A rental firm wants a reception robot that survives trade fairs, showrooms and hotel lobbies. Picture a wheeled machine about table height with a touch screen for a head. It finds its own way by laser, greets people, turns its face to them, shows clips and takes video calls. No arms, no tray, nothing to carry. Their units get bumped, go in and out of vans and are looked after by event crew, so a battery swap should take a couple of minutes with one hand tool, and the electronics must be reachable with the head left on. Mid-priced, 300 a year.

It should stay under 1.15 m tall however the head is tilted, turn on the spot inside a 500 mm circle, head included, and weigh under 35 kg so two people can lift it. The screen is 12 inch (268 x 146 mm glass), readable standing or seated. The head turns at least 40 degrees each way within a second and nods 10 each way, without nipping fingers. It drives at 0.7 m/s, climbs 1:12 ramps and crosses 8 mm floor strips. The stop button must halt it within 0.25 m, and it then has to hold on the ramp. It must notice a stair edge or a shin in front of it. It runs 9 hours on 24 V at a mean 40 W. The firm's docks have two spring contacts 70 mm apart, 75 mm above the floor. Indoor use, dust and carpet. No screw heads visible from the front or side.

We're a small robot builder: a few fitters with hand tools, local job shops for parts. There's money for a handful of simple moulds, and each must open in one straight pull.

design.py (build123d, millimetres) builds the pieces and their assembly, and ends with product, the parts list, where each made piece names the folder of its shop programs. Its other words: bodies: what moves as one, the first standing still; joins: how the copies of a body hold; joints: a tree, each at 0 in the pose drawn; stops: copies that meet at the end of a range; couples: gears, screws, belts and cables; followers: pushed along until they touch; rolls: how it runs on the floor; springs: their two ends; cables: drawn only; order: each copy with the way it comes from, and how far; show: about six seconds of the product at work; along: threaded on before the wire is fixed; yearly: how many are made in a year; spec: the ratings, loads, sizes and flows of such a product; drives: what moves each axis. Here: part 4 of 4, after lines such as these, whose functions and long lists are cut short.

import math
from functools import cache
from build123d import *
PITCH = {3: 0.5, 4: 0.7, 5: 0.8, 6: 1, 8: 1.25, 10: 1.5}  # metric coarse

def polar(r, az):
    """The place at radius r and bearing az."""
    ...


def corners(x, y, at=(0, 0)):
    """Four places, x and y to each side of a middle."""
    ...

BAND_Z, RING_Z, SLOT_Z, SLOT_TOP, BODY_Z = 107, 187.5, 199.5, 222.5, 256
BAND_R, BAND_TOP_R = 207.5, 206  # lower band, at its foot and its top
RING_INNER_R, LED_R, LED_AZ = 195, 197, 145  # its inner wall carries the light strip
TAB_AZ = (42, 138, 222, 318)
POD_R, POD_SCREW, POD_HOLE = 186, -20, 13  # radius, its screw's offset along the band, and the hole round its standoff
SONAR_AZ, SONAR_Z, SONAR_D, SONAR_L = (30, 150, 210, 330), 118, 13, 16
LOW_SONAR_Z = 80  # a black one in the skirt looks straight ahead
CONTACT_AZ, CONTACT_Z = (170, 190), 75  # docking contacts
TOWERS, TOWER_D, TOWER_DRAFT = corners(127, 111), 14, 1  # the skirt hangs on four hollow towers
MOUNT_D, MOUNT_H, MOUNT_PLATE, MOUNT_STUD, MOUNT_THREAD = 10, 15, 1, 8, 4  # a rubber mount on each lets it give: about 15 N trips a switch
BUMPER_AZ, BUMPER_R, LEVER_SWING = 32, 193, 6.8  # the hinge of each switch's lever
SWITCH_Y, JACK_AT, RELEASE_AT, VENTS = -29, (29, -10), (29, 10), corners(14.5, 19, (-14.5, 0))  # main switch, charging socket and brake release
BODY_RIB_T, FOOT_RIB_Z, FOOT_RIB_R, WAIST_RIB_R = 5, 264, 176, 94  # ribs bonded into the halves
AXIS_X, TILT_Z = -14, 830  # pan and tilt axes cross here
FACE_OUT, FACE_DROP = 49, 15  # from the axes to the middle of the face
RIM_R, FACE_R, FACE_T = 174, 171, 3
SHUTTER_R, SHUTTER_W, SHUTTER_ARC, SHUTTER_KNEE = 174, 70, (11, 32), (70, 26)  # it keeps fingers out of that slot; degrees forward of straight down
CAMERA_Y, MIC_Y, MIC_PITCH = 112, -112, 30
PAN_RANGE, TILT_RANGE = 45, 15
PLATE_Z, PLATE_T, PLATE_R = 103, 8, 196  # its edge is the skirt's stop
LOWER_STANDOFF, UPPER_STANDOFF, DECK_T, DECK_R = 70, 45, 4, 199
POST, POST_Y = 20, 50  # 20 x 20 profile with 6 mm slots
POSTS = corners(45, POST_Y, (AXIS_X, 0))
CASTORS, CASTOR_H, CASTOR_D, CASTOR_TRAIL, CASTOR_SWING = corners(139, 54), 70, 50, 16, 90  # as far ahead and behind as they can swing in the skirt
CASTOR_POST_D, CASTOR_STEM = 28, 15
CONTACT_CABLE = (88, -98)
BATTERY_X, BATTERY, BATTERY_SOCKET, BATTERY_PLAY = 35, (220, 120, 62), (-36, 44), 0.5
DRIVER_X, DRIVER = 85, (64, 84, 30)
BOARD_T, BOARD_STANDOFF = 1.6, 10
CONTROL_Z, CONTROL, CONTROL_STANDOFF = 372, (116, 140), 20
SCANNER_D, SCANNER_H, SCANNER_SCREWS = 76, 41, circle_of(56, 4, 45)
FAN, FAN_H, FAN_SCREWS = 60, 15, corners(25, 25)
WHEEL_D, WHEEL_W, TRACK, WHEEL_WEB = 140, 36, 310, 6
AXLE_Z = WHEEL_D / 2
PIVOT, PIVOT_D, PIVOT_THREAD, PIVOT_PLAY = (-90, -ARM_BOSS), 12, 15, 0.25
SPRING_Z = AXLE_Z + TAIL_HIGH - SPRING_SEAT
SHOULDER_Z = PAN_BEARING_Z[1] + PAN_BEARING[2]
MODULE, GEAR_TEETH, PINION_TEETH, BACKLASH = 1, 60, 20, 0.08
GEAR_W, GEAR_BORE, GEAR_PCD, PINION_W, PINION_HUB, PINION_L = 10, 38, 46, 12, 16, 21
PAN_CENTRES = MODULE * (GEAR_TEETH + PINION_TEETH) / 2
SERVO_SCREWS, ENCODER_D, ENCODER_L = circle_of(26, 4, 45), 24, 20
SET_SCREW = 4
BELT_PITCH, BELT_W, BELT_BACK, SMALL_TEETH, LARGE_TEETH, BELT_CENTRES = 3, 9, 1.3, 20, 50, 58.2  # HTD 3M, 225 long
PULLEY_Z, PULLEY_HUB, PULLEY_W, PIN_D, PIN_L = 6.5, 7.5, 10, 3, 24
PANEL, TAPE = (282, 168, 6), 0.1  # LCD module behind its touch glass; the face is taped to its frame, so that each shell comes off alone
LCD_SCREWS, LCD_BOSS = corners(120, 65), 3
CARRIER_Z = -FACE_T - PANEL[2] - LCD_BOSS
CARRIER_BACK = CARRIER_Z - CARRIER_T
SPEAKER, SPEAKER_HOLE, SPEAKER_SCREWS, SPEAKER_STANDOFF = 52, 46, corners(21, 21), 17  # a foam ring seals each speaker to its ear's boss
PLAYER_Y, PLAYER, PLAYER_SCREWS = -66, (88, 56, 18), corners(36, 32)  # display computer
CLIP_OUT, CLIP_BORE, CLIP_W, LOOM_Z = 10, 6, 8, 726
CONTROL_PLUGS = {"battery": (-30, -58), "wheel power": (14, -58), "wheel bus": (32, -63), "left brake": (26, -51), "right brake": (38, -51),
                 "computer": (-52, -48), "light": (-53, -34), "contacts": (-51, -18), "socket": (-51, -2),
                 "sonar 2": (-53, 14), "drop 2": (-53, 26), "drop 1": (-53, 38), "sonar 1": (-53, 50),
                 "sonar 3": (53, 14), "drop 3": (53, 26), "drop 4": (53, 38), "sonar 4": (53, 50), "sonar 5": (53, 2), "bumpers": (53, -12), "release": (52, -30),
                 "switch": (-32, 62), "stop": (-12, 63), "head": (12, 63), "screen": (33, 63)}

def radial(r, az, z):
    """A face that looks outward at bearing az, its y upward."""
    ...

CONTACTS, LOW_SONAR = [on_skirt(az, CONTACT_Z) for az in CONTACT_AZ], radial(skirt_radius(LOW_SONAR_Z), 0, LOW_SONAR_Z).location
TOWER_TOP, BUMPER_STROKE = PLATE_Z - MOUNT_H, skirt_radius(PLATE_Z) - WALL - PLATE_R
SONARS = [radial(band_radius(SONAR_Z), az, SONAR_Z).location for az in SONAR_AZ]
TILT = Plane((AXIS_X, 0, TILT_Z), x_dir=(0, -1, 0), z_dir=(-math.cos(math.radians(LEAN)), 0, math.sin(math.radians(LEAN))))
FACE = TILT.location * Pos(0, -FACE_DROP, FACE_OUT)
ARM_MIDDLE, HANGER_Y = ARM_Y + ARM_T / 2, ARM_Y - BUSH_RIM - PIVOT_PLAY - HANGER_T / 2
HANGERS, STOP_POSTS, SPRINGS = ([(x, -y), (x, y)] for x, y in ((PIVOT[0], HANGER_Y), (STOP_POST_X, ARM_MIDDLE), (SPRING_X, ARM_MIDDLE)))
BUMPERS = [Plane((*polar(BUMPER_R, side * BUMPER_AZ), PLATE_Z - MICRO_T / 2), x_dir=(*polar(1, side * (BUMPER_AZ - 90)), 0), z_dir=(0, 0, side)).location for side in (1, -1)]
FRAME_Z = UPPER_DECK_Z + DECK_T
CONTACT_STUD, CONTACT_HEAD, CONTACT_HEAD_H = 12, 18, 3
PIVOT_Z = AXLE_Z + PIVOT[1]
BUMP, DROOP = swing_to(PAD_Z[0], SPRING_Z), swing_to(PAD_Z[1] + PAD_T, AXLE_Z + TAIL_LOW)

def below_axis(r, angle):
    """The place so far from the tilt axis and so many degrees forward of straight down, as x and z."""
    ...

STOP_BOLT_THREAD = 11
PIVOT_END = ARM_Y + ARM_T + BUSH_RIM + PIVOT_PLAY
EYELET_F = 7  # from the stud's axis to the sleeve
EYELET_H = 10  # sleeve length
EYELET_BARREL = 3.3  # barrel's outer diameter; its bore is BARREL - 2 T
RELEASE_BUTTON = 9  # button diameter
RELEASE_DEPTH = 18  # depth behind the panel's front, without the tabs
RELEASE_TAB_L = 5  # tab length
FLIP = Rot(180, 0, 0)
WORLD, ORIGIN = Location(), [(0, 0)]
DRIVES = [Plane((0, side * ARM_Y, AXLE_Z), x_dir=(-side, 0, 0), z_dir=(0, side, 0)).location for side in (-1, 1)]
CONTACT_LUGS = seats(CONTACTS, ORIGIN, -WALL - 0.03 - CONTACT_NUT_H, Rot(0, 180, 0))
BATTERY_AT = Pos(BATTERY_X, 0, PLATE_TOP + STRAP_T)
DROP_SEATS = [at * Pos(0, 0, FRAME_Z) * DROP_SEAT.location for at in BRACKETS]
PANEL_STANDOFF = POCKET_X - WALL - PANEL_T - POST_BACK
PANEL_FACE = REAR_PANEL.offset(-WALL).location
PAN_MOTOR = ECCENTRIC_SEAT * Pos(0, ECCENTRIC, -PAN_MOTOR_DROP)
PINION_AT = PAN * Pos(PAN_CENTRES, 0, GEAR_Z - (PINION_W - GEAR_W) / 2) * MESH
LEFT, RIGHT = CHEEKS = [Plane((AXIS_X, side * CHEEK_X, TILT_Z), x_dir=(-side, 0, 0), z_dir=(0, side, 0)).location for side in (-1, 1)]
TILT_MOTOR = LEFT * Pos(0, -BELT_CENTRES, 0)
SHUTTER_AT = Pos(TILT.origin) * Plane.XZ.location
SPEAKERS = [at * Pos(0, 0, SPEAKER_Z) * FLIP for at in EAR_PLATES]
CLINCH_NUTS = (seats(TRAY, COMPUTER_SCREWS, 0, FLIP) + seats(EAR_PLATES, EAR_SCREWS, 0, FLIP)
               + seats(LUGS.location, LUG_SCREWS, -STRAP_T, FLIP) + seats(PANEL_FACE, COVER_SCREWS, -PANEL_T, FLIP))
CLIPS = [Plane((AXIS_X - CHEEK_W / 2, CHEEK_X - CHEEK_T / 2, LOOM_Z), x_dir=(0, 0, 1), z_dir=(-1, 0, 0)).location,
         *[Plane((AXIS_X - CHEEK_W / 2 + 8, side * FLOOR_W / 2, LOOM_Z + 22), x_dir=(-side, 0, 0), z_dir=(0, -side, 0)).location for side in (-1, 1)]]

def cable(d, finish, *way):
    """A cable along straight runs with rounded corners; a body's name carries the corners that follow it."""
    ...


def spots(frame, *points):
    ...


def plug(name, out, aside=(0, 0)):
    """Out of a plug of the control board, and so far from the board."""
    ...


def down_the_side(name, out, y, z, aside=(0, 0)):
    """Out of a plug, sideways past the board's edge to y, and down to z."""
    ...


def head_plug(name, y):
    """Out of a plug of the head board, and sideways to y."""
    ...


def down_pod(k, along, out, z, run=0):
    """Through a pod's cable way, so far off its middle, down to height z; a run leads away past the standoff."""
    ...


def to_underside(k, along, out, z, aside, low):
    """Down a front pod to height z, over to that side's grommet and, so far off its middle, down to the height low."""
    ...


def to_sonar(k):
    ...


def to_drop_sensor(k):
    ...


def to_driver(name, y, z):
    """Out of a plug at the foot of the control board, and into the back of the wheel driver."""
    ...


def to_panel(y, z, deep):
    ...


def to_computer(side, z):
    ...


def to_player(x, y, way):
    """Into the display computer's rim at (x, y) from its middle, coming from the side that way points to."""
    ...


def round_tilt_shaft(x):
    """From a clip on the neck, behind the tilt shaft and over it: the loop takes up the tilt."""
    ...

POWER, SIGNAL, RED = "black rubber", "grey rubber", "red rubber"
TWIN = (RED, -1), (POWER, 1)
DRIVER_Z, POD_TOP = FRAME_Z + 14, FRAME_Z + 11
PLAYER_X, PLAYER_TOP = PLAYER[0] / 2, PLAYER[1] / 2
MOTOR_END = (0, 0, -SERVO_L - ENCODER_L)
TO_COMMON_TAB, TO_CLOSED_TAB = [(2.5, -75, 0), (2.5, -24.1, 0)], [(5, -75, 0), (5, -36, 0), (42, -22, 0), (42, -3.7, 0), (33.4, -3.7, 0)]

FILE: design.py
# Rails
# - Battery, 24 V 15 Ah, behind its own protection board and a 15 A blade fuse on the control board; its plug is behind the hatch.
# - Charge, 29.4 V 3 A from a constant-current charger in the dock or on the socket's lead: a diode each, and a 4 A blade fuse.
#   The controller reads both inlets, and a live socket drops the relay, so that the robot can't drive off on its lead.
# - Logic, 24 V, 2.3 A, behind a 4 A blade fuse and the main switch: navigation computer and its fan, light strip, head board, display computer.
# - Motors, 24 V, 11 A at most, behind a 16 A relay: wheel driver 2 x 2.5 A rated and 2 x 5 A peak; head bridges 0.3 and 0.4 A, behind a 2 A blade fuse.
#   Before the relay closes, the controller charges the rail through a transistor, a 0.14 A resettable fuse and a resistor, and gives up if it doesn't rise.
#   With both off the rail is bled, so that a live rail means a welded contact.
# - Brakes, 24 V, 2 x 0.12 A: from the logic rail through the stop button and a transistor, or past both and the main switch through the release button; a 0.5 A resettable fuse.
# - 12 V, 1 A, from a converter on the control board: the screen, 0.5 A, by a lead of its own.
# - 5 V, 1 A, from a converter on each board: controllers, sonars, drop sensors, head encoders.
# Stop button
# - One contact drops the motors' relay. The other drops the wheel driver's enable and both wheel brakes, which springs close. The computers stay on.
#   They also close when the supply fails. Together they hold 51 N, twice the pull of a ramp of 1:12, and stop the robot in 0.17 m from full speed with all castors down.
#   To push the robot, switched on or off, hold the release button.
# Loads
# - Wheel motors and their encoders: wheel driver, one cable each. Its commands come over the RS-485 bus. Their brakes: control board, one cable each.
# - Pan and tilt motors and their encoders: a DRV8871 each on the head board, one cable each. The balanced head needs no brake.
# - Sonars, drop sensors, bumper switches, stop and release buttons and light strip: control board, by their own leads. A bumper switch opens when it is hit.
# - Laser scanner and fan: navigation computer, camera, microphones and speakers: display computer.
# The base's leads come up through grommets and pods with their plugs on, and are plugged in last, at the open back. The skirt's leads leave slack to let it down.
CABLES = [
    *[cable(4, finish, "base", *plug("battery", 48 + 3 * side, (0, -3.6 * side)), (109 + 3 * side, -62, 275), *down_pod(1, 2.2 * side, -3, 156.5),
            *spots(BATTERY_AT, *[(BATTERY[0] / 2 + x, BATTERY_SOCKET[0] + 3.6 * side, BATTERY_SOCKET[1]) for x in (32 + 2.5 * side, 8)])) for finish, side in TWIN],
    *[cable(2.5, finish, "base", *down_the_side("contacts", 30 + 1.5 * side, -76, 290, (0, 2 * side)), *down_pod(1, 2 + 1.6 * side, 1.5, 140 + 1.5 * side),
            *[(CONTACT_CABLE[0], CONTACT_CABLE[1] + 1.6 * side, z) for z in (140 + 1.5 * side, CONTACT_Z + 10)], (166, 2.5 * side - 78, CONTACT_Z + 10),
            "skirt", *spots(at, *[(EYELET_F + EYELET_H + more, 0, EYELET_BARREL / 2) for more in (10, 0)]))
      for finish, side, at in zip((POWER, RED), (-1, 1), CONTACT_LUGS)],
    *[cable(1.5, finish, "base", *down_the_side("light", 24 + side, -76, 290, (0, side)), *spots(radial(0, LED_AZ, 0).location, *[(side, z, r) for z, r in ((POD_TOP, POD_R + 4), (RING_Z + 6, POD_R + 4), (RING_Z + 6, LED_R))]))
      for finish, side in TWIN],
    *[cable(2.5, SIGNAL, "base", *down_the_side(f"sonar {k + 1}", 38, side * 74, 290), *down_pod(k, -4.2, 1.8, 165, 18 * (k - 1)), *to_sonar(k)) for k, side in ((1, -1), (2, 1))],
    *[cable(2.5, SIGNAL, "base", *down_the_side(f"sonar {k + 1}", 22, side * 82, 258), (-90, side * 96, 258), *down_pod(k, 2, 3, 165, 22), *to_sonar(k)) for k, side in ((0, -1), (3, 1))],
    *[cable(2.5, SIGNAL, "base", *down_the_side(f"drop {k + 1}", 43, side * 72, 285), *to_drop_sensor(k)) for k, side in ((1, -1), (2, 1))],
    *[cable(2.5, SIGNAL, "base", *down_the_side(f"drop {k + 1}", 18, side * 74, 262), (-100, side * 74, 262), *to_drop_sensor(k)) for k, side in ((0, -1), (3, 1))],
    cable(6, POWER, "base", *to_driver("wheel power", 8, DRIVER_Z)),
    cable(3, SIGNAL, "base", *to_driver("wheel bus", 20, DRIVER_Z)),
    *[cable(5, POWER, "base", *[(DRIVER_X - 20, side * out, POD_TOP) for out in (DRIVER[1] / 2, 106)], *to_underside(k, -3, -1.5, 150, (0, -4 * side), AXLE_Z), f"{name} swing arm", (-18, 9 * side, AXLE_Z))
      for name, k, side in (("left", 0, -1), ("right", 3, 1))],
    *[cable(2.5, RED, "base", *plug(f"{name} brake", 55 + 3 * side), (112, 72 * side, 295), (75, 114 * side, POD_TOP), *to_underside(k, -7, 3.5, 143, (1, 5 * side), AXLE_Z), f"{name} swing arm", (-20, 23 * side, AXLE_Z))
      for name, k, side in (("left", 0, -1), ("right", 3, 1))],
    cable(2.5, SIGNAL, "base", *down_the_side("sonar 5", 27, 88, 254), (-88, 100, 254), *to_underside(3, 6.5, 3.5, 139, (-6, -2), LOW_SONAR_Z),
          "skirt", *spots(LOW_SONAR, (0, 0, -SONAR_L - 20), (0, 0, 0.6 - SONAR_L))),
    *[cable(1.5, SIGNAL, "base", *down_the_side("bumpers", 32, 96 + n, 251, (0, n)), (-86, 108 + n, 251), *to_underside(3, 5 + 0.8 * n, -4, 156 + 0.8 * n, (-5.5 * side, 2 + 0.8 * core), 84 + core),
            *spots(at, *(TO_CLOSED_TAB if core == side else TO_COMMON_TAB))) for side, at in zip((-1, 1), BUMPERS) for core in (-1, 1) for n in [2 * side + core]],
    *[cable(2, RED, "base", *plug("release", 30, (0, 1.25 * side)), (91, 40 + 1.25 * side, 465), (58, 38 + 1.25 * side, 495), *to_panel(RELEASE_AT[0] + 2.5 * side, RELEASE_AT[1], RELEASE_DEPTH + RELEASE_TAB_L)) for side in (-1, 1)],
    *[cable(3, RED, "base", *plug("switch", 22, (2 * side, 0)), (83, SWITCH_Y + 2 * side, 470), (63, SWITCH_Y + 2 * side, 500), *to_panel(SWITCH_Y + 2 * side, 3.5 * side, 17.1)) for side in (-1, 1)],
    cable(4, POWER, "base", *plug("socket", 48), (109, JACK_AT[0], 455), (68, JACK_AT[0], 485), *to_panel(*JACK_AT, 13)),
    *[cable(2, "yellow rubber", "base", *plug("stop", 16, (2.5 * k - 3.75, 0)), (77, 2.5 * k - 10, 462), (36, 2.5 * k - 10, 490), *to_panel(y, z, 47)) for k, (y, z) in enumerate(corners(5, 14))],
    cable(4, POWER, "base", *plug("computer", 20), (81, -88, CONTROL_Z + CONTROL_PLUGS["computer"][1]), *to_computer(-1, -41)),
    cable(3, SIGNAL, "base", (*polar(SCANNER_D / 2, TAB_AZ[0] + 6), RING_Z + 4), *down_pod(0, 2.5, -2.5, RING_Z + 4)[::-1], (-75, -105, 300), *to_computer(-1, -10)),
    *[cable(1.5, finish, "base", *[(AXIS_X + side, y, FRAME_Z + FAN_H / 2) for y in (FAN / 2, 80)], *to_computer(1, -30 + 1.5 * side)) for finish, side in TWIN],
    # The head's loom, the Ethernet lead and the screen's supply twist in the hollow shaft; what goes on to the face twists along the tilt axis or loops round it.
    cable(6, POWER, "base", *plug("head", 30), (91, 18, 478), *[(POSTS[3][0] - 2, POST_Y - POST / 2 - 3, z) for z in (478, 548)], (AXIS_X, 4, 570),
          "neck", (AXIS_X, 4, LOOM_Z), *spots(CLIPS[0], (0, -19, CLIP_OUT), (0, 45, CLIP_OUT)), *head_plug("loom", 100)[::-1]),
    cable(4.5, "blue rubber", "base", *to_computer(1, 30)[::-1], (-25, 80, 450), (AXIS_X, -4, 520), "neck", (AXIS_X, -4, LOOM_Z - 2), *spots(CLIPS[1], (0, 22, CLIP_OUT), (0, -38, CLIP_OUT)),
          *round_tilt_shaft(30), *to_player(30, PLAYER_TOP, (0, 1, 78))),
    cable(3, RED, "base", *plug("screen", 20), (81, 33, 468), *[(POSTS[3][0] + 5, POST_Y - POST / 2 - 1.5, z) for z in (468, 556)], (AXIS_X + 6, 0, 580),
          "neck", (AXIS_X + 6, 0, LOOM_Z + 8), *spots(CLIPS[2], (0, 14, CLIP_OUT), (0, -38, CLIP_OUT)), *round_tilt_shaft(-32), *spots(FACE, (-44, 76, -FACE_OUT), (-44, 76, -FACE_T - PANEL[2]))),
    cable(3, RED, "neck", *head_plug("player", 108), (AXIS_X, 108, TILT_Z), "head", *spots(FACE, (-140, FACE_DROP, -FACE_OUT), (-140, FACE_DROP, CARRIER_BACK - 9)), *to_player(-PLAYER_X, 0, (-1, 0, 70))),
    cable(4, SIGNAL, "neck", *spots(PAN_MOTOR * FLIP, MOTOR_END), (AXIS_X + PAN_CENTRES, 0, 822), (AXIS_X + PAN_CENTRES, 98, 822), *head_plug("pan", 98)[::-1]),
    cable(4, SIGNAL, "neck", *spots(TILT_MOTOR, MOTOR_END), *spots(RIGHT, (0, -BELT_CENTRES, 5), (-50, -BELT_CENTRES, 5), (-50, -80, 38)), *head_plug("tilt", 98)[::-1]),
    cable(3, POWER, "head", *spots(FACE, (0, -10, -FACE_T - PANEL[2])), *to_player(0, PLAYER_TOP, (0, 1, 28))),
    cable(2.5, SIGNAL, "head", *spots(FACE, *[(0, CAMERA_Y - y, CARRIER_BACK - 4.5) for y in (12, 26)]), *to_player(20, PLAYER_TOP, (0, 1, 84))),
    cable(2.5, SIGNAL, "head", *spots(FACE, (0, MIC_Y, CARRIER_Z)), *to_player(0, -PLAYER_TOP, (0, -1, PLAYER_Y - PLAYER_TOP - MIC_Y))),
    *[cable(2.5, RED, "head", *spots(at, (0, 0, 25), (0, 0, 37)), *to_player(side * PLAYER_X, -14, (side, 0, 80))) for side, at in zip((1, -1), SPEAKERS)],
]


# ======== The product

def made(folder, material, finish, **more):
    return {"folder": folder, "material": material, "finish": finish, **more}


def unit(name, material, finish, grams, threads=(), **more):
    return {"bought": name, "material": material, "finish": finish, "grams": grams, **({"threads": list(threads)} if threads else {}), **more}


def thread(size, start, end, male=False, pitch=None):
    return {"male": male, "d": size, "pitch": pitch or PITCH[size], "from": list(start), "to": list(end)}


def taps(size, places, z0, z1):
    return [thread(size, (*place, z0), (*place, z1)) for place in places]


def standoff(size, length, flats, stud, grams):
    deep = min(2.5 * size, length)
    foot = thread(size, (0, 0, 0), (0, 0, -stud), True) if stud else thread(size, (0, 0, 0), (0, 0, deep))
    name = f"M{size} hexagon standoff {length:g} long, " + (f"stud {stud} long" if stud else "tapped at both ends")
    return unit(f"{name}, {flats} across flats, brass", "brass", "brass", grams, [thread(size, (0, 0, length), (0, 0, length - deep)), foot])


def copies(name, count=1, batch=0):
    """The names of so many copies: the first so many, or a later batch."""
    return [f"{name}-{batch * count + k + 1}" for k in range(count)]


def one(*names, batch=0):
    return [f"{name}-{batch + 1}" for name in names]


def put(what, way=None, travel=40, **more):
    return {"put": what, **({"from": list(way), "travel": travel} if way else {}), **more}


def group(name, steps, way, travel):
    return [{"group": name, "steps": steps}, put(["@" + name], way, travel)]


def bearing(name, k):
    return one(f"{name} bearing inner ring", f"{name} bearing outer ring", batch=k)


WHITE, GREY, BLACK = "#e6e6dc paint", "#9a9682 paint", "#0b0b0c paint"
AL, SHEET_AL, STEEL, TURNING_STEEL = "aluminium 6061-T6", "aluminium 5052-H32", "mild steel S235", "steel C45"
CASTOR = "stem castor, rubber wheel 50 x 18, trail 16, stem M10 x 15 with a locking patch, carries 40 kg"
WHEEL_MOTOR = "brushless planetary gear motor 24 V 60 W, 3000 rpm, 30:1, with encoder and spring-applied brake 0.06 N m, 24 V 3 W"
HEAD_MOTOR = "DC planetary gear motor 24 V 10 W, 100:1, with multi-turn absolute encoder"
WHEEL = "wheel 140 x 36, rubber tyre on an aluminium rim"
STOP_BUTTON = "latching emergency stop button for a 22 mm hole, two NC contacts"
RELEASE_BUTTON = "panel push button 12 mm, momentary, flush, 2 A"
BUMPER_SWITCH = "lever microswitch V3, lever 26 mm, 5 A 250 V"
RING_TERMINAL = "crimp ring terminal M5, red, 0.5-1.5 mm2"
MOUNT = "rubber buffer mount 10 x 15 M4, stud 8 mm and tapped hole, 55 Shore A"
SCREWS = {"ISO4762 M3x12": ["Eccentric screw", "Bearing cap screw", "Wheel motor screw, thread lock", "Tension flange screw"], "ISO4762 M3x16": ["Gear screw", "Bumper switch screw"], "ISO4762 M3x20": ["Seat screw"],
          "ISO4762 M4x6": ["Wheel driver screw", "Skirt screw, nylon patch"], "ISO4762 M4x8": ["Battery strap screw"], "ISO4762 M4x16": ["Floor screw, thread lock"],
          "ISO4762 M4x20": ["Fan screw", "Cheek screw", "Tension screw"], "ISO4762 M4x25": ["Pod screw"], "ISO4762 M5x12": ["Wheel screw, thread lock", "Flange screw"],
          "ISO4762 M6x16": ["Upper deck screw", "Stop post screw, thread lock"], "ISO4762 M6x20": ["Lower standoff screw", "Hanger screw, thread lock"], "ISO7380 M6x12": ["Pivot screw, thread lock"],
          "ISO7380 M3x6": ["Drop sensor screw", "Head board screw", "Camera screw", "Display computer screw", "Microphone screw", "Screen screw"],
          "ISO7380 M3x8": ["Scanner screw", "Speaker screw"], "CLINCH M4": ["Clinch nut"],
          "ISO7380 M4x8": ["Band screw", "Computer screw", "Head shell screw", "Tray screw", "Carrier screw, thread lock", "Hatch screw", "Bracket screw", "Control board screw", "Rear panel screw"],
          "ISO7380 M4x10": ["Rear half screw"], "ISO7380 M4x12": ["Foot rib screw"], "ISO7380 M4x16": ["Tension block screw"], "ISO7380 M5x16": ["Lower post screw"],
          "ISO10642 M3x8": ["Pan motor screw", "Link screw"], "ISO10642 M3x10": ["Tilt motor screw"], "ISO10642 M5x16": ["Upper post screw"], "ISO10642 M10x20": ["Castor screw, thread lock"],
          "ISO4026 M4x5": ["Set screw, thread lock"], "ISO4026 M6x10": ["Pivot set screw, thread lock"],
          "ISO4032 M4": ["Tension lock nut"], "ISO4032 M5": ["Contact nut"], "ISO4035 M5": ["Lug nut"], "ISO4035 M8x1": ["Socket nut"],
          "ISO2338 4x16": ["Cheek dowel"], "ISO2338 5x20": ["Pan stop pin", "Tilt stop pin"],
          "BEARING 6804": ["Wheel bearing inner ring", "Wheel bearing outer ring"], "BEARING 6001": ["Tilt bearing inner ring", "Tilt bearing outer ring"],
          "SWITCH rocker": ["Main switch"], "JACK 5.5x2.1": ["Charging socket"]}

PIECES = {
    "Skirt": made("skirt", "ABS", BLACK),
    "Lower band": made("lower_band", "ABS", GREY),
    "Battery hatch": made("battery_hatch", "PA12", GREY),
    "Light ring": made("light_ring", "PC", "#f4f6ff plastic"),
    "Slot liner": made("slot_liner", "ABS", "#26272a plastic"),
    "Upper band": made("upper_band", "ABS", GREY),
    "Front half": made("front_half", "ABS", WHITE),
    "Rear half": made("rear_half", "ABS", WHITE),
    "Front foot rib": made("front_foot_rib", "ABS", "black plastic"),
    "Rear foot rib": made("rear_foot_rib", "ABS", "black plastic"),
    "Front waist rib": made("front_waist_rib", "ABS", "black plastic"),
    "Rear waist rib": made("rear_waist_rib", "ABS", "black plastic"),
    "Left seam strip": made("left_seam_strip", "ABS", "white plastic"),
    "Right seam strip": made("right_seam_strip", "ABS", "white plastic"),
    "Lower seam clip": made("lower_seam_clip", "ABS", "white plastic"),
    "Upper seam clip": made("upper_seam_clip", "ABS", "white plastic"),
    "Rear panel": made("rear_panel", SHEET_AL, BLACK),
    "Neck shutter": made("neck_shutter", "ABS", "white plastic"),
    "Shutter arm": made("shutter_arm", "ABS", "black plastic"),
    "Shutter sleeve": made("shutter_sleeve", "ABS", "black plastic"),
    "Left head shell": made("left_head_shell", "ABS", WHITE),
    "Right head shell": made("right_head_shell", "ABS", WHITE),
    "Ear": made("ear", "PA12", WHITE),
    "Back cap": made("back_cap", "PA12", WHITE),
    "Face plate": made("face_plate", "acrylic", "#08080a plastic"),
    "Base plate": made("base_plate", STEEL, "zinc steel"),
    "Sensor deck": made("sensor_deck", SHEET_AL, "aluminium"),
    "Upper deck": made("upper_deck", SHEET_AL, "aluminium"),
    "Neck plate": made("neck_plate", SHEET_AL, BLACK),
    "Post": made("post", "aluminium 6063-T6", "aluminium"),
    "Castor post": made("castor_post", AL, "aluminium"),
    "Battery tray": made("battery_tray", "galvanised steel DX51D", "zinc steel"),
    "Battery strap": made("battery_strap", "galvanised steel DX51D", "zinc steel"),
    "Electronics tray": made("electronics_tray", SHEET_AL, "aluminium"),
    "Drop sensor bracket": made("drop_sensor_bracket", SHEET_AL, "aluminium"),
    "Docking contact": made("docking_contact", "brass C360", "nickel", threads=[thread(5, (0, 0, -2), (0, 0, -CONTACT_STUD), True)]),
    "Control board": made("control_board", "FR4", "#14602c plastic"),
    "Head board": made("head_board", "FR4", "#14602c plastic"),
    "Left swing arm": made("left_swing_arm", AL, "aluminium"),
    "Right swing arm": made("right_swing_arm", AL, "aluminium"),
    "Wheel hub": made("wheel_hub", TURNING_STEEL, "blackened steel"),
    "Wheel spacer": made("wheel_spacer", AL, "aluminium"),
    "Wheel sleeve": made("wheel_sleeve", AL, "aluminium"),
    "Suspension spring": made("suspension_spring", "spring steel", "zinc steel"),
    "Mounting flange": made("mounting_flange", AL, "aluminium"),
    "Bearing seat": made("bearing_seat", AL, "aluminium"),
    "Pan spacer": made("pan_spacer", AL, "aluminium"),
    "Pan sleeve": made("pan_sleeve", AL, "aluminium"),
    "Hollow shaft": made("hollow_shaft", TURNING_STEEL, "blackened steel"),
    "Fixed gear": made("fixed_gear", "acetal (POM)", "white plastic"),
    "Pinion": made("pinion", TURNING_STEEL, "blackened steel"),
    "Eccentric flange": made("eccentric_flange", AL, "aluminium"),
    "Frame floor": made("frame_floor", AL, "aluminium"),
    "Frame cheek": made("frame_cheek", AL, "aluminium"),
    "Bearing cap": made("bearing_cap", AL, "aluminium"),
    "Tilt shaft": made("tilt_shaft", TURNING_STEEL, "blackened steel"),
    "Tilt arm": made("tilt_arm", AL, "aluminium"),
    "Tension flange": made("tension_flange", AL, "aluminium"),
    "Tension block": made("tension_block", AL, "aluminium"),
    "Screen carrier": made("screen_carrier", SHEET_AL, "aluminium"),
    "Pivot hanger": made("pivot_hanger", AL, "aluminium"),
    "Stop post": made("stop_post", AL, "aluminium"),
    "Shell link": made("shell_link", SHEET_AL, "aluminium"),
    **{name: {"bought": size} for size, names in SCREWS.items() for name in names},
    "Castor head": unit(CASTOR, "zinc steel", "zinc steel", 37, [thread(10, (0, 0, 0), (0, 0, CASTOR_STEM), True)]),
    "Castor fork": unit(CASTOR, "zinc steel", "zinc steel", 57),
    "Castor wheel": unit(CASTOR, "rubber", "grey rubber", 32),
    "Wheel motor": unit(WHEEL_MOTOR, "steel", "black paint", 820),
    "Wheel motor shaft": unit(WHEEL_MOTOR, "steel", "bright steel", 42),
    "Wheel rim": unit(WHEEL, "aluminium", "aluminium", 255),
    "Tyre": unit(WHEEL, "rubber", "black rubber", 210),
    "Key": unit("round-ended key 4 x 4 x 16 to DIN 6885", "steel C45", "bright steel", 1.9),
    "Hub circlip": unit("shaft circlip DIN 471 20 x 1.2, groove 19 x 1.3", "spring steel", "blackened steel", 1.3, flexible=True),
    "Pan circlip": unit("shaft circlip DIN 471 30 x 1.5, groove 28.6 x 1.6", "spring steel", "blackened steel", 3.3, flexible=True),
    "Pivot bush": unit("flanged plain bush 12 x 14 x 9, flange 20, plastic", "filled pa6 with solid lubricant", "dark grey plastic", 0.8),
    "Pivot shaft": unit(f"ground shaft 12 h6 x {2 * PIVOT_END:g}, hard chromed, both ends tapped M6", "steel C45", "ground steel", 235,
                        [thread(6, (0, 0, side * PIVOT_END), (0, 0, side * (PIVOT_END - PIVOT_THREAD))) for side in (-1, 1)]),
    "Pivot washer": unit("large washer ISO7093 M6, 18 x 1.6, zinc steel", "mild steel", "zinc steel", 2.8),

    "Stop bolt, thread lock": unit("shoulder screw 8 x 50, M6, ISO 7379, 12.9", "alloy steel 12.9", "blackened steel", 27, [thread(6, (0, 0, -2.6), (0, 0, -STOP_BOLT_THREAD), True)]),
    "Mount stud": unit(MOUNT, "zinc steel", "zinc steel", 1.3, [thread(4, (0, 0, 0), (0, 0, MOUNT_STUD), True)]),
    "Mount rubber": unit(MOUNT, "rubber", "black rubber", 1.1, flexible=True),
    "Mount nut": unit(MOUNT, "zinc steel", "zinc steel", 1.1, taps(4, ORIGIN, 0, MOUNT_THREAD)),
    "Bumper switch": unit(BUMPER_SWITCH, "PBT", "black plastic", 6.1),
    "Bumper lever": unit(BUMPER_SWITCH, "stainless steel 304", "stainless steel", 0.6),
    "Contact lug": unit(RING_TERMINAL, "copper, tinned", "tin", 0.5),
    "Lug sleeve": unit(RING_TERMINAL, "pvc", "red plastic", 0.1),
    "Battery": unit("lithium-ion battery pack 24 V 15 Ah with protection board, thermistor and XT60 socket", "ABS", "#2a4f9c plastic", 2400),
    "Wheel driver": unit("two-channel brushless motor driver 24 V 2 x 8 A, RS-485, with enable input", "aluminium", "black paint", 220),
    "Navigation computer": unit("fanless navigation computer 24 V 15 W with inertial sensor, wireless link, Ethernet and RS-485", "aluminium", "black paint", 520),
    "Display computer": unit("display computer 24 V 20 W with its audio amplifier and USB ports, wireless link and Ethernet", "aluminium", "black paint", 120),
    "Laser scanner": unit("2D laser scanner 360 degrees, 12 m, 5 V 2.5 W, USB", "ABS", "black plastic", 190, taps(3, SCANNER_SCREWS, 0, 6)),
    "Drop sensor": unit("infrared time-of-flight drop sensor, 3 degree beam, 100 Hz, 5 V 0.1 W", "ABS", "black plastic", 6),
    "Sonar": unit("ultrasonic range sensor 13 mm, 5 V 0.1 W", "ABS", "white plastic", 5),
    "Low sonar": unit("ultrasonic range sensor 13 mm, black, 5 V 0.1 W", "ABS", "#0b0b0c plastic", 5),
    "Light strip": unit("white LED strip 24 V 6 W, 6 mm wide, self-adhesive", "silicone", "white plastic", 18, flexible=True),
    "Fan": unit("fan 60 x 15, 24 V 1.5 W", "PBT", "black plastic", 40),
    "Touch screen": unit("LCD touch screen 12 inch, 12 V 6 W", "glass", "#17191c plastic", 520, taps(3, LCD_SCREWS, CARRIER_Z, CARRIER_Z + 5)),
    "Camera": unit("USB camera module 2 megapixel, 5 V 1 W", "ABS", "black plastic", 10),
    "Microphone array": unit("USB array of four microphones, 5 V 0.5 W", "ABS", "black plastic", 14),
    "Speaker": unit("speaker 52 mm, 4 ohm 5 W", "steel", "black paint", 70),
    "Head motor": unit(HEAD_MOTOR, "steel", "bright steel", 290, taps(3, SERVO_SCREWS, 0, -6)),
    "Head motor shaft": unit(HEAD_MOTOR, "steel", "bright steel", 8),
    "Pan bearing inner ring": unit("ball bearing 6906-2Z, 30 x 47 x 9", "bearing steel", "bright steel", 16),
    "Pan bearing outer ring": unit("ball bearing 6906-2Z, 30 x 47 x 9", "bearing steel", "bright steel", 29),
    "Plate grommet": unit("push-in rubber grommet for a 25 mm hole, 25 x 19, 8 mm panel", "rubber", "black rubber", 3.8, flexible=True),
    "Stop pad": unit("polyurethane buffer washer 7.8 x 16 x 5", "TPU", "black rubber", 0.9),
    "Stop washer": unit("large washer ISO7093 M8, 24 x 2, zinc steel", "mild steel", "zinc steel", 6.2),
    "Foam pad": unit("self-adhesive foam pad 18 x 30 x 5", "foam", "black rubber", 0.5),
    "Speaker gasket": unit("self-adhesive foam ring 45 x 52 x 3", "foam", "black rubber", 0.2),
    "Cable tie": unit("cable tie 3.6 x 150", "pa6", "black plastic", 0.5, flexible=True),
    "Cable clip": unit("self-adhesive standoff cable clip for 4 to 6 mm", "pa6", "black plastic", 0.6),
    "Fixed stop pin": unit("hardened dowel pin 5 m6 x 24 to ISO 8734, 58 HRC", "bearing steel", "bright steel", 3.7),
    "Pan stop buffer": unit("polyurethane buffer sleeve 4.9 x 7 x 4", "TPU", "black rubber", 0.1),
    "Tilt stop buffer": unit("polyurethane buffer sleeve 4.9 x 7 x 9", "TPU", "black rubber", 0.2),
    "Motor pulley": unit("timing pulley HTD 3M, 20 teeth, 9 mm belt, bore 6", "aluminium 6061", "aluminium", 11, [thread(SET_SCREW, (3, 0, PULLEY_HUB / 2), (PINION_HUB / 2, 0, PULLEY_HUB / 2))]),
    "Tilt pulley": unit("timing pulley HTD 3M, 50 teeth, 9 mm belt, bore 12", "aluminium 6061", "aluminium", 62),
    "Tilt belt": unit("timing belt round-tooth 3 mm, 9 wide, endless, 225 long, 75 teeth", "rubber", "black rubber", 4.4, flexible=True),
    "Spring pin": unit("spring pin 3 x 24 to ISO 8752", "spring steel", "blackened steel", 0.8),
    "Slot nut": unit("T-slot nut for 20 x 20 profile, M4, with a sprung ball, steel", "mild steel", "zinc steel", 4.4, [thread(4, (0, 0, -0.4), (0, 0, -5.2))]),
    "Lower standoff": standoff(6, LOWER_STANDOFF, 10, 0, 44),
    "Upper standoff": standoff(6, UPPER_STANDOFF, 10, 14, 33),
    "Panel standoff": standoff(4, PANEL_STANDOFF, 8, 6, 27),
    "Foot standoff": standoff(4, FOOT_RIB_Z - FRAME_Z, 7, 6, 10),
    "Control board standoff": standoff(4, CONTROL_STANDOFF, 8, 6, 9),
    "Speaker standoff": standoff(3, SPEAKER_STANDOFF, 5.5, 6, 3.7),
    "Head board standoff": standoff(3, BOARD_STANDOFF, 5.5, 6, 2.2),
    "Stop button body": unit(STOP_BUTTON, "pa6", "yellow plastic", 14, [thread(22, (0, 0, -13), (0, 0, -0.5), True, 1.5)]),
    "Stop button head": unit(STOP_BUTTON, "pa6", "red plastic", 9),
    "Stop button nut": unit(STOP_BUTTON, "pa6", "grey plastic", 4, [thread(22, (0, 0, 0), (0, 0, 6), False, 1.5)]),
    "Stop button contacts": unit(STOP_BUTTON, "pa6", "grey plastic", 28),
    "Release button body": unit(RELEASE_BUTTON, "stainless steel 304", "stainless steel", 5, [thread(12, (0, 0, 0), (0, 0, -12), True, 0.75)]),
    "Release button": unit(RELEASE_BUTTON, "stainless steel 304", "stainless steel", 0.8),
    "Release button nut": unit(RELEASE_BUTTON, "brass", "nickel", 1.1, [thread(12, (0, 0, -2), (0, 0, -5), False, 0.75)]),
}

ABOVE, BELOW, FRONT, REAR, ON_LEFT, ON_RIGHT = (0, 0, 1), (0, 0, -1), (-1, 0, 0), (1, 0, 0), (0, -1, 0), (0, 1, 0)
OUT_OF_FACE, INTO_FACE = tuple(TILT.z_dir), tuple(-TILT.z_dir)
SIDES = [("left", ON_LEFT, ON_RIGHT), ("right", ON_RIGHT, ON_LEFT)]


def axis_of(place, way=(0, 0, 1)):
    """A direction of a placed piece, in the product."""
    return tuple((place * Pos(*way)).position - place.position)


def drive_steps(k):
    """One wheel drive is built on the bench, and slides onto the pivot shaft."""
    side, outside, inside = SIDES[k]
    near, far = 2 * k, 2 * k + 1
    motor = [put(one("Wheel motor", "Wheel motor shaft", batch=k)), put(one("Key", batch=k), axis_of(DRIVES[k], (1, 0, 0)), 20)]
    steps = [put([ARMS[k]]), put(one("Pivot bush", batch=near), outside, 20), put(one("Pivot bush", batch=far), inside, 20),
             put(bearing("Wheel", far), inside), put(one("Wheel spacer", batch=far), inside), put(one("Wheel sleeve", batch=k), inside), put(bearing("Wheel", near), inside),
             put(one("Wheel hub", batch=k), outside), put(one("Hub circlip", batch=k), inside), put(one("Wheel spacer", batch=near), inside),
             *group(f"{side} motor", motor, inside, 40), put(copies("Wheel motor screw, thread lock", 4, k), inside, 100),
             put(one("Wheel rim", "Tyre", batch=k), outside), put(copies("Wheel screw, thread lock", 4, k), outside)]
    return [put(one("Pivot hanger", batch=k), outside, 60), put(one("Pivot set screw, thread lock", batch=k), FRONT, 30), *group(f"{side} drive", steps, outside, 60),
            put(one("Pivot washer", batch=k), outside, 20), put(one("Pivot screw, thread lock", batch=k), outside, 30)]


ARMS = one("Left swing arm", "Right swing arm")
AXLE_STEPS = [put(one("Pivot shaft")), *drive_steps(0), *drive_steps(1)]
NUTS = copies("Clinch nut", len(CLINCH_NUTS))
TRAY_NUTS, EAR_NUTS, LUG_NUTS, PANEL_NUTS = NUTS[:4], (NUTS[4:7], NUTS[7:10]), NUTS[10:12], NUTS[12:]

CHASSIS_STEPS = [
    put(one("Base plate")), put(copies("Plate grommet", 3), ABOVE, 20), put(copies("Castor post", 4), BELOW), put(copies("Castor screw, thread lock", 4), ABOVE),
    *[put(one("Castor head", "Castor fork", "Castor wheel", batch=k), BELOW) for k in range(4)],
    put(copies("Stop post", 2), BELOW), put(copies("Stop post screw, thread lock", 2), ABOVE), put(copies("Stop pad", 2), BELOW), put(copies("Suspension spring", 2), BELOW, 60),
    *group("axle", AXLE_STEPS, BELOW, 160), put(copies("Hanger screw, thread lock", 4), ABOVE),
    *[step for k in (0, 1) for step in group(f"stop bolt {k + 1}", [put(one("Stop bolt, thread lock", batch=k)), put(one("Stop washer", batch=k), ABOVE, 70), put(one("Stop pad", batch=k + 2), ABOVE, 70)], BELOW, 80)],
    *[put(one("Bumper switch", "Bumper lever", batch=k), BELOW) for k in (0, 1)], put(copies("Bumper switch screw", 4), BELOW),
    *[put(one("Mount stud", "Mount rubber", "Mount nut", batch=k), BELOW) for k in range(4)],
    *group("battery tray", [put(one("Battery tray")), put(LUG_NUTS, FRONT, 20), put(one("Foam pad"), REAR, 20)], ABOVE, 40), put(copies("Battery strap", 2), ABOVE), put(copies("Battery strap screw", 4), ABOVE, 80)]

BAND_STEPS = [
    put(one("Sensor deck")), put(one("Laser scanner"), ABOVE), put(copies("Scanner screw", 4), BELOW),
    put(copies("Upper standoff", 4), ABOVE), put(copies("Lower standoff", 4), BELOW), put(one("Lower band"), ABOVE, 140), put(copies("Band screw", 4), ABOVE),
    *[put(one("Sonar", batch=k), axis_of(at), 30) for k, at in enumerate(SONARS)],
    *group("light", [put(one("Light ring")), put(one("Light strip"), in_place="wound")], ABOVE, 60), put(one("Slot liner"), ABOVE, 60), put(one("Upper band"), ABOVE, 60), put(copies("Pod screw", 4), ABOVE, 70)]

PANEL_STEPS = [
    put(one("Rear panel")), put(PANEL_NUTS, FRONT, 20), put(one("Stop button body", "Stop button head"), REAR), put(one("Stop button nut"), FRONT), put(one("Stop button contacts"), FRONT),
    put(one("Main switch"), REAR), put(one("Charging socket"), REAR), put(one("Socket nut"), FRONT),
    put(one("Release button body", "Release button"), REAR), put(one("Release button nut"), FRONT)]


def drop_sensor_steps(k):
    out = axis_of(DROP_SEATS[k])
    return group(f"drop sensor {k + 1}", [put(one("Drop sensor bracket", batch=k)), put(one("Drop sensor", batch=k), out, 20), put(copies("Drop sensor screw", 2, k), out, 20)], ABOVE, 30)


FRAME_STEPS = [
    put(one("Upper deck")), put(one("Fan"), ABOVE), put(copies("Fan screw", 4), ABOVE), put(copies("Foot standoff", 2), ABOVE),
    put(one("Wheel driver"), ABOVE), put(copies("Wheel driver screw", 4), ABOVE), *[step for k in range(4) for step in drop_sensor_steps(k)], put(copies("Bracket screw", 8), ABOVE),
    put(copies("Post", 4), ABOVE), put(copies("Lower post screw", 4), BELOW),
    *[put(one("Slot nut", batch=k), ABOVE, 320) for k in range(12)],
    *group("tray", [put(one("Electronics tray")), put(TRAY_NUTS, REAR, 20)], FRONT, 40), put(copies("Tray screw", 4), FRONT), put(one("Navigation computer"), FRONT), put(copies("Computer screw", 4), FRONT, 60),
    put(one("Cable tie"), in_place="tied"), put(copies("Control board standoff", 4), REAR), put(one("Control board"), REAR), put(copies("Control board screw", 4), REAR),
    put(copies("Panel standoff", 4), REAR), *group("panel", PANEL_STEPS, REAR, 90), put(copies("Rear panel screw", 4), REAR)]

PAN_STEPS = [
    put(one("Bearing seat")), put(bearing("Pan", 1), BELOW, 80), put(one("Pan spacer"), BELOW, 70), put(one("Pan sleeve"), BELOW, 70), put(bearing("Pan", 0), BELOW),
    put(copies("Fixed stop pin", 2), ABOVE), put(one("Fixed gear"), ABOVE), put(copies("Gear screw", 3), ABOVE),
    *group("pan shaft", [put(one("Hollow shaft")), put(one("Pan stop pin"), ABOVE), put(one("Pan stop buffer"), BELOW, 100)], ABOVE, 110),
    put(one("Pan circlip"), BELOW), put(one("Mounting flange"), BELOW), put(copies("Seat screw", 6), BELOW), put(one("Neck plate"), BELOW), put(copies("Flange screw", 6), BELOW),
    put(one("Frame floor"), ABOVE), put(copies("Floor screw, thread lock", 4), ABOVE),
    *group("pan motor", [put(one("Eccentric flange")), put(one("Head motor", "Head motor shaft"), ABOVE), put(copies("Pan motor screw", 4), BELOW),
                         put(one("Pinion"), BELOW), put(one("Set screw, thread lock"), axis_of(PINION_AT, (1, 0, 0)), 20)], ABOVE, 50), put(copies("Eccentric screw", 3), ABOVE, 110)]


def cheek_steps(k):
    """A cheek takes its stop, bearing and cap on the bench."""
    side, outside, inside = SIDES[k]
    steps = [put(one("Frame cheek", batch=k)), put(one("Tilt stop pin", batch=k), inside), put(one("Tilt stop buffer", batch=k), inside),
             put(bearing("Tilt", k), outside), put(one("Bearing cap", batch=k), outside), put(copies("Bearing cap screw", 3, k), outside)]
    return [put(copies("Cheek dowel", 2, k), outside), *group(f"{side} cheek", steps, outside, 70), put(copies("Cheek screw", 2, k), outside)]


SHUTTER_STEPS = [put(one("Shutter sleeve")), put(one("Shutter arm"), ON_LEFT, 50), put(one("Neck shutter"), axis_of(SHUTTER_AT, below_axis(1, sum(SHUTTER_ARC) / 2)), 20)]

TILT_STEPS = [
    *cheek_steps(1), *group("tilt shaft", [put(one("Tilt shaft")), put(one("Tilt arm"), ON_RIGHT), *group("shutter", SHUTTER_STEPS, ON_LEFT, 130),
                                           put(one("Tilt arm", batch=1), ON_LEFT, 60), put(copies("Spring pin", 2), INTO_FACE)], ON_LEFT, 160),
    *cheek_steps(0), put(one("Cable clip"), FRONT), put(one("Cable clip", batch=1), ON_RIGHT, 10), put(one("Cable clip", batch=2), ON_LEFT, 10),
    *group("tilt motor", [put(one("Tension flange")), put(one("Head motor", "Head motor shaft", batch=1), ON_RIGHT), put(copies("Tilt motor screw", 4), ON_LEFT),
                          put(one("Motor pulley"), ON_LEFT), put(one("Set screw, thread lock", batch=1), REAR, 20)], ON_LEFT, 120), put(copies("Tension flange screw", 4), ON_LEFT),
    *group("tensioner", [put(one("Tension block")), put(copies("Tension lock nut", 2), ABOVE), put(copies("Tension screw", 2), ABOVE)], ON_LEFT, 50), put(copies("Tension block screw", 2), ON_LEFT),
    put(one("Tilt pulley"), ON_LEFT, 50), put(one("Spring pin", batch=2), INTO_FACE),
    put(one("Tilt belt"), in_place="wound"),  # the endless belt is slipped over both pulleys with the tensioner slack
    put(copies("Head board standoff", 4), ON_RIGHT), put(one("Head board"), ON_RIGHT), put(copies("Head board screw", 4), ON_RIGHT)]


def speaker_steps(k):
    _, outside, inside = SIDES[k]
    return [put(EAR_NUTS[k], inside, 20), put(copies("Speaker standoff", 4, k), outside), put(one("Speaker", batch=k), outside), put(copies("Speaker screw", 4, k), outside), put(one("Speaker gasket", batch=k), outside)]


CARRIER_STEPS = [
    put(one("Screen carrier")), *speaker_steps(0), *speaker_steps(1),
    put(one("Camera"), INTO_FACE), put(copies("Camera screw", 2), INTO_FACE), put(one("Display computer"), INTO_FACE), put(copies("Display computer screw", 4), INTO_FACE),
    put(one("Microphone array"), OUT_OF_FACE), put(copies("Microphone screw", 2), OUT_OF_FACE)]

LINK_SCREWS = [[f"Link screw-{k}" for k in ks] for ks in ((2, 3), (1, 4))]  # in the left and the right shell
HEAD_STEPS = [
    *group("carrier", CARRIER_STEPS, OUT_OF_FACE, 160), put(copies("Carrier screw, thread lock", 4), OUT_OF_FACE), put(one("Touch screen"), OUT_OF_FACE), put(copies("Screen screw", 4), INTO_FACE),
    put(one("Face plate"), OUT_OF_FACE),
    *group("right shell", [put(one("Right head shell")), put(copies("Shell link", 2), OUT_OF_FACE, 20), put(LINK_SCREWS[1], INTO_FACE)], ON_RIGHT, 180), put(copies("Head shell screw", 3, 1), ON_RIGHT),
    put(one("Left head shell"), ON_LEFT, 180), put(copies("Head shell screw", 3), ON_LEFT), put(LINK_SCREWS[0], INTO_FACE),
    put(one("Ear"), ON_LEFT), put(one("Ear", batch=1), ON_RIGHT), put(one("Back cap"), INTO_FACE)]


def contact_steps(k):
    at = CONTACTS[k]
    return [put(one("Docking contact", batch=k), axis_of(at), 20), *[put(one(*names, batch=k), axis_of(at, BELOW), 20) for names in (["Contact nut"], ["Contact lug", "Lug sleeve"], ["Lug nut"])]]


# Two screws take the rear half off, and bare fuses, plugs, board and driver; two more open the hatch, and the battery slides out.
COVER_STEPS = [
    *group("front", [put(one("Front half")), put(one("Front foot rib"), REAR, 250), put(one("Front waist rib"), REAR, 150), put(one("Left seam strip", "Right seam strip"), REAR, 80)], FRONT, 260),
    put(copies("Foot rib screw", 2), ABOVE),
    *group("skirt", [put(one("Skirt")), put(one("Low sonar"), FRONT, 30), *contact_steps(0), *contact_steps(1)], BELOW, 120), put(copies("Skirt screw, nylon patch", 4), BELOW, 100),
    *group("rear", [put(one("Rear half")), put(one("Rear foot rib"), FRONT, 220), put(one("Rear waist rib"), FRONT, 150), put(copies("Lower seam clip", 2) + copies("Upper seam clip", 2), FRONT, 60)], REAR, 220),
    put(copies("Rear half screw", 2), REAR),
    put(one("Battery"), REAR, 300), put(one("Battery hatch"), REAR, 70), put(copies("Hatch screw", 2), REAR, 50)]

BODIES = {"base": one("Base plate"), "stop button": one("Stop button head"), "release button": one("Release button"),
          "skirt": [*one("Skirt", "Low sonar"), *copies("Mount nut", 4), *copies("Skirt screw, nylon patch", 4), *[c for name in ("Docking contact", "Contact nut", "Contact lug", "Lug sleeve", "Lug nut") for c in copies(name, 2)]]}
JOINTS = [{"name": "stop", "type": "slide", "on": "base", "moves": "stop button", "at": list(PANEL_FACE.position), "axis": FRONT, "range": [0, 5]},
          {"name": "release", "type": "slide", "on": "base", "moves": "release button", "at": list((PANEL_FACE * Pos(RELEASE_AT)).position), "axis": FRONT, "range": [0, 1.5]},
          {"name": "bumper", "type": "slide", "on": "base", "moves": "skirt", "at": [0, 0, TOWER_TOP], "axis": REAR, "range": [-BUMPER_STROKE, BUMPER_STROKE]}]
JOINS = [["Light strip-1", "Light ring-1", "glue"], ["Foam pad-1", "Battery tray-1", "glue"], *[[*one("Speaker gasket", "Speaker", batch=k), "glue"] for k in (0, 1)],  # by their own adhesive backs
         *[[copy, "Front half-1", "glue"] for copy in one("Front foot rib", "Front waist rib", "Left seam strip", "Right seam strip")],
         *[[copy, "Rear half-1", "glue"] for copy in one("Rear foot rib", "Rear waist rib") + copies("Lower seam clip", 2) + copies("Upper seam clip", 2)],
         *[["Front waist rib-1", post, "snap"] for post in copies("Post", 2)],
         ["Rear foot rib-1", "Front foot rib-1", "snap"], ["Main switch-1", "Rear panel-1", "snap"], *[[sonar, "Lower band-1", "glue"] for sonar in copies("Sonar", 4)], ["Low sonar-1", "Skirt-1", "glue"],
         *[[ear, "Screen carrier-1", "snap"] for ear in copies("Ear", 2)], ["Back cap-1", "Left head shell-1", "snap"], ["Back cap-1", "Right head shell-1", "snap"],
         ["Face plate-1", "Touch screen-1", "glue"],  # double-sided tape on the screen's frame
         ["Pan stop pin-1", "Hollow shaft-1", "press"], ["Pan stop buffer-1", "Pan stop pin-1", "press"], *[[pin, "Bearing seat-1", "press"] for pin in copies("Fixed stop pin", 2)],
         *[[*one("Tilt stop pin", other, batch=k), "press"] for other in ("Frame cheek", "Tilt stop buffer") for k in (0, 1)],
         *[[nut, f"{sheet}-1", "press"] for sheet, nuts in (("Electronics tray", TRAY_NUTS), ("Screen carrier", EAR_NUTS[0] + EAR_NUTS[1]), ("Battery tray", LUG_NUTS), ("Rear panel", PANEL_NUTS))
           for nut in nuts],  # the sheet flows into each nut's groove
         ["Cable tie-1", "Post-4", "tie"], *[[copy, "Shutter arm-1", "glue"] for copy in one("Neck shutter", "Shutter sleeve")],
         ["Cable clip-1", "Frame cheek-2", "glue"], ["Cable clip-2", "Frame cheek-1", "glue"], ["Cable clip-3", "Frame cheek-2", "glue"],  # by their own adhesive pads
         *[[dowel, "Frame floor-1", "press"] for dowel in copies("Cheek dowel", 4)],
         *[[pin, hub, "press"] for pin, hub in zip(copies("Spring pin", 3), [*copies("Tilt arm", 2), "Tilt pulley-1"])], *[[pin, "Tilt shaft-1", "press"] for pin in copies("Spring pin", 3)],
         *[[ring, "Hollow shaft-1", "press"] for ring in copies("Pan bearing inner ring", 2)], *[[ring, "Tilt shaft-1", "press"] for ring in copies("Tilt bearing inner ring", 2)],
         *[[grommet, "Base plate-1", "snap"] for grommet in copies("Plate grommet", 3)],
         ["Pan circlip-1", "Hollow shaft-1", "snap"]]
STOPS = [{"joint": "bumper", "at": side * BUMPER_STROKE, "between": one("Skirt", "Base plate")} for side in (-1, 1)]
RETURN_SPRINGS = [{"copy": copy, "from": ["skirt", [x, y, TOWER_TOP + MOUNT_PLATE]], "to": ["base", [x, y, PLATE_Z - MOUNT_PLATE]]} for copy, (x, y) in zip(copies("Mount rubber", 4), TOWERS)]
FOLLOWERS = [{"joint": "shutter", "between": one("Neck shutter", "Bearing seat"), "toward": -1}]
for k, (side, outside, _) in enumerate(SIDES):
    arm, suspension, wheel, lever = f"{side} swing arm", f"{side} suspension", f"{side} wheel", f"{side} bumper lever"
    BODIES[arm] = [ARMS[k], *one("Wheel motor", batch=k), *copies("Wheel motor screw, thread lock", 4, k), *[c for name in ("Pivot bush", "Wheel bearing outer ring", "Wheel spacer") for c in copies(name, 2, k)]]
    BODIES[wheel] = [*one("Wheel hub", "Wheel sleeve", "Wheel motor shaft", "Key", "Hub circlip", "Wheel rim", "Tyre", batch=k), *copies("Wheel bearing inner ring", 2, k), *copies("Wheel screw, thread lock", 4, k)]
    BODIES[lever] = one("Bumper lever", batch=k)
    JOINTS += [{"name": suspension, "type": "hinge", "on": "base", "moves": arm, "at": [PIVOT[0], outside[1] * ARM_MIDDLE, PIVOT_Z], "axis": ON_LEFT, "range": [DROOP, BUMP]},
               {"name": wheel, "type": "hinge", "on": arm, "moves": wheel, "at": [0, outside[1] * TRACK / 2, AXLE_Z], "axis": ON_LEFT},
               {"name": lever, "type": "hinge", "on": "base", "moves": lever, "at": list(BUMPERS[k].position), "axis": axis_of(BUMPERS[k], BELOW), "range": [0, LEVER_SWING]}]
    JOINS += [*[[bush, ARMS[k], "press"] for bush in copies("Pivot bush", 2, k)], *[[f"Stop pad-{n}", f"Stop bolt, thread lock-{k + 1}", "press"] for n in (k + 1, k + 3)],
              *[[ring, f"Wheel hub-{k + 1}", "press"] for ring in copies("Wheel bearing inner ring", 2, k)], [*one("Hub circlip", "Wheel hub", batch=k), "snap"]]
    STOPS += [{"joint": suspension, "at": at, "between": [ARMS[k], f"Stop pad-{n}"]} for at, n in ((BUMP, k + 1), (DROOP, k + 3))]
    RETURN_SPRINGS += [{"copy": f"Suspension spring-{k + 1}", "from": [arm, [*SPRINGS[k], SPRING_Z]], "to": ["base", [*SPRINGS[k], PLATE_Z]]}]
    FOLLOWERS += [{"joint": lever, "between": [*BODIES[lever], "Skirt-1"], "toward": -1}]
for k, (x, y) in enumerate(CASTORS):
    fork, wheel = f"castor fork {k + 1}", f"castor wheel {k + 1}"
    BODIES |= {fork: one("Castor fork", batch=k), wheel: one("Castor wheel", batch=k)}
    JOINTS += [{"name": f"castor swivel {k + 1}", "type": "hinge", "on": "base", "moves": fork, "at": [x, y, CASTOR_H], "axis": ABOVE},
               {"name": wheel, "type": "hinge", "on": fork, "moves": wheel, "at": [x + CASTOR_TRAIL, y, CASTOR_D / 2], "axis": ON_LEFT}]


def all_of(**counts):
    """All copies of several pieces; an underscore stands for a space."""
    return [copy for name, count in counts.items() for copy in copies(name.replace("_", " "), count)]


BODIES |= {
    "neck": all_of(Hollow_shaft=1, Pan_sleeve=1, Pan_bearing_inner_ring=2, Pan_circlip=1, Pan_stop_pin=1, Pan_stop_buffer=1, Frame_floor=1, Eccentric_flange=1, Eccentric_screw=3, Head_motor=2,
                   Pan_motor_screw=4, Frame_cheek=2, Cheek_dowel=4, Cheek_screw=4, Tilt_bearing_outer_ring=2, Bearing_cap=2, Bearing_cap_screw=6, Tension_flange=1, Tilt_motor_screw=4,
                   Tension_flange_screw=4, Tension_block=1, Tension_block_screw=2, Tension_screw=2, Tension_lock_nut=2, Tilt_belt=1, Tilt_stop_pin=2, Tilt_stop_buffer=2, Cable_clip=3,
                   Head_board_standoff=4, Head_board=1, Head_board_screw=4) + copies("Floor screw, thread lock", 4),
    "pinion": one("Head motor shaft", "Pinion", "Set screw, thread lock"),
    "motor pulley": [*one("Head motor shaft", "Set screw, thread lock", batch=1), "Motor pulley-1"],
    "head": all_of(Tilt_shaft=1, Tilt_bearing_inner_ring=2, Tilt_pulley=1, Tilt_arm=2, Spring_pin=3, Screen_carrier=1, Speaker=2, Speaker_standoff=8, Speaker_screw=8, Speaker_gasket=2, Camera=1, Camera_screw=2,
                   Display_computer=1, Display_computer_screw=4, Microphone_array=1, Microphone_screw=2, Touch_screen=1, Screen_screw=4, Left_head_shell=1, Right_head_shell=1,
                   Head_shell_screw=6, Shell_link=2, Link_screw=4, Ear=2, Back_cap=1, Face_plate=1) + copies("Carrier screw, thread lock", 4) + EAR_NUTS[0] + EAR_NUTS[1],
    "shutter": one("Neck shutter", "Shutter arm", "Shutter sleeve")}
# These ranges are the controller's limits; the padded pins meet OVERRUN degrees further on, and so aren't listed as stops
JOINTS += [{"name": "pan", "type": "hinge", "on": "base", "moves": "neck", "at": [AXIS_X, 0, SHOULDER_Z], "axis": ABOVE, "range": [-PAN_RANGE, PAN_RANGE]},
           {"name": "pan motor", "type": "hinge", "on": "neck", "moves": "pinion", "at": list(PAN_MOTOR.position), "axis": ABOVE},
           {"name": "tilt", "type": "hinge", "on": "neck", "moves": "head", "at": [AXIS_X, 0, TILT_Z], "axis": ON_RIGHT, "range": [-TILT_RANGE, TILT_RANGE]},
           {"name": "shutter", "type": "hinge", "on": "head", "moves": "shutter", "at": [AXIS_X, 0, TILT_Z], "axis": ON_RIGHT, "range": [0, TILT_RANGE]},
           {"name": "tilt motor", "type": "hinge", "on": "neck", "moves": "motor pulley", "at": list(TILT_MOTOR.position), "axis": ON_RIGHT}]

product = {
    "name": "Screen-head reception service robot",
    "yearly": 300,
    "pieces": PIECES,
    "bodies": BODIES,
    "joins": JOINS,
    "joints": JOINTS,
    "stops": [*STOPS, {"joint": "shutter", "at": 0, "between": one("Shutter arm", "Screen carrier")}],
    "followers": FOLLOWERS,
    "springs": RETURN_SPRINGS,
    "couples": [{"follows": "pan motor", "drive": "pan", "ratio": GEAR_TEETH / PINION_TEETH, "between": ["Pinion-1", "Fixed gear-1"]},
                {"follows": "tilt motor", "drive": "tilt", "between": ["Motor pulley-1", "Tilt pulley-1"], "belt": "Tilt belt-1"}],
    "drives": [*[{"joint": f"{side} wheel", "by": one("Wheel motor", "Wheel motor shaft", batch=k), "rated": 3, "peak": 6, "speed": 573, "brake": True} for k, (side, _, _) in enumerate(SIDES)],
               {"joint": "pan", "by": one("Head motor", "Head motor shaft"), "rated": 1.5, "peak": 3, "speed": 60},
               {"joint": "tilt", "by": one("Head motor", "Head motor shaft", batch=1), "rated": 2, "peak": 4, "speed": 40}],
    "rolls": {"along": FRONT, "wheels": [["left wheel", "Tyre-1"], ["right wheel", "Tyre-2"], *[[f"castor wheel {k}", f"Castor wheel-{k}"] for k in (1, 2, 3, 4)]]},
    "cables": CABLES,
    "order": [*CHASSIS_STEPS, *group("bands", BAND_STEPS, ABOVE, 90), put(copies("Lower standoff screw", 4), BELOW), *group("frame", FRAME_STEPS, ABOVE, 60), put(copies("Upper deck screw", 4), ABOVE),
              *group("pan module", PAN_STEPS, ABOVE, 60), put(copies("Upper post screw", 4), ABOVE), *TILT_STEPS, *HEAD_STEPS, *COVER_STEPS],
    "show": [{"light": True, "move": {"roll": 450}, "seconds": 1.6},
             {"move": {"pan": 40, "tilt": 12}, "seconds": 1}, {"move": {"tilt": -12}, "seconds": 0.8},
             {"move": {"pan": -40, "tilt": 10}, "seconds": 1.5}, {"move": {"pan": 0, "tilt": 0}, "seconds": 0.9}, {"move": {"roll": 0}, "seconds": 1.4}],
    "spec": {"size": [2 * BAND_R, 2 * BAND_R, None], "grams": 27000,
             "volts": 24, "watts": 40, "run_hours": 9},  # mean draw over a day of mostly standing
}
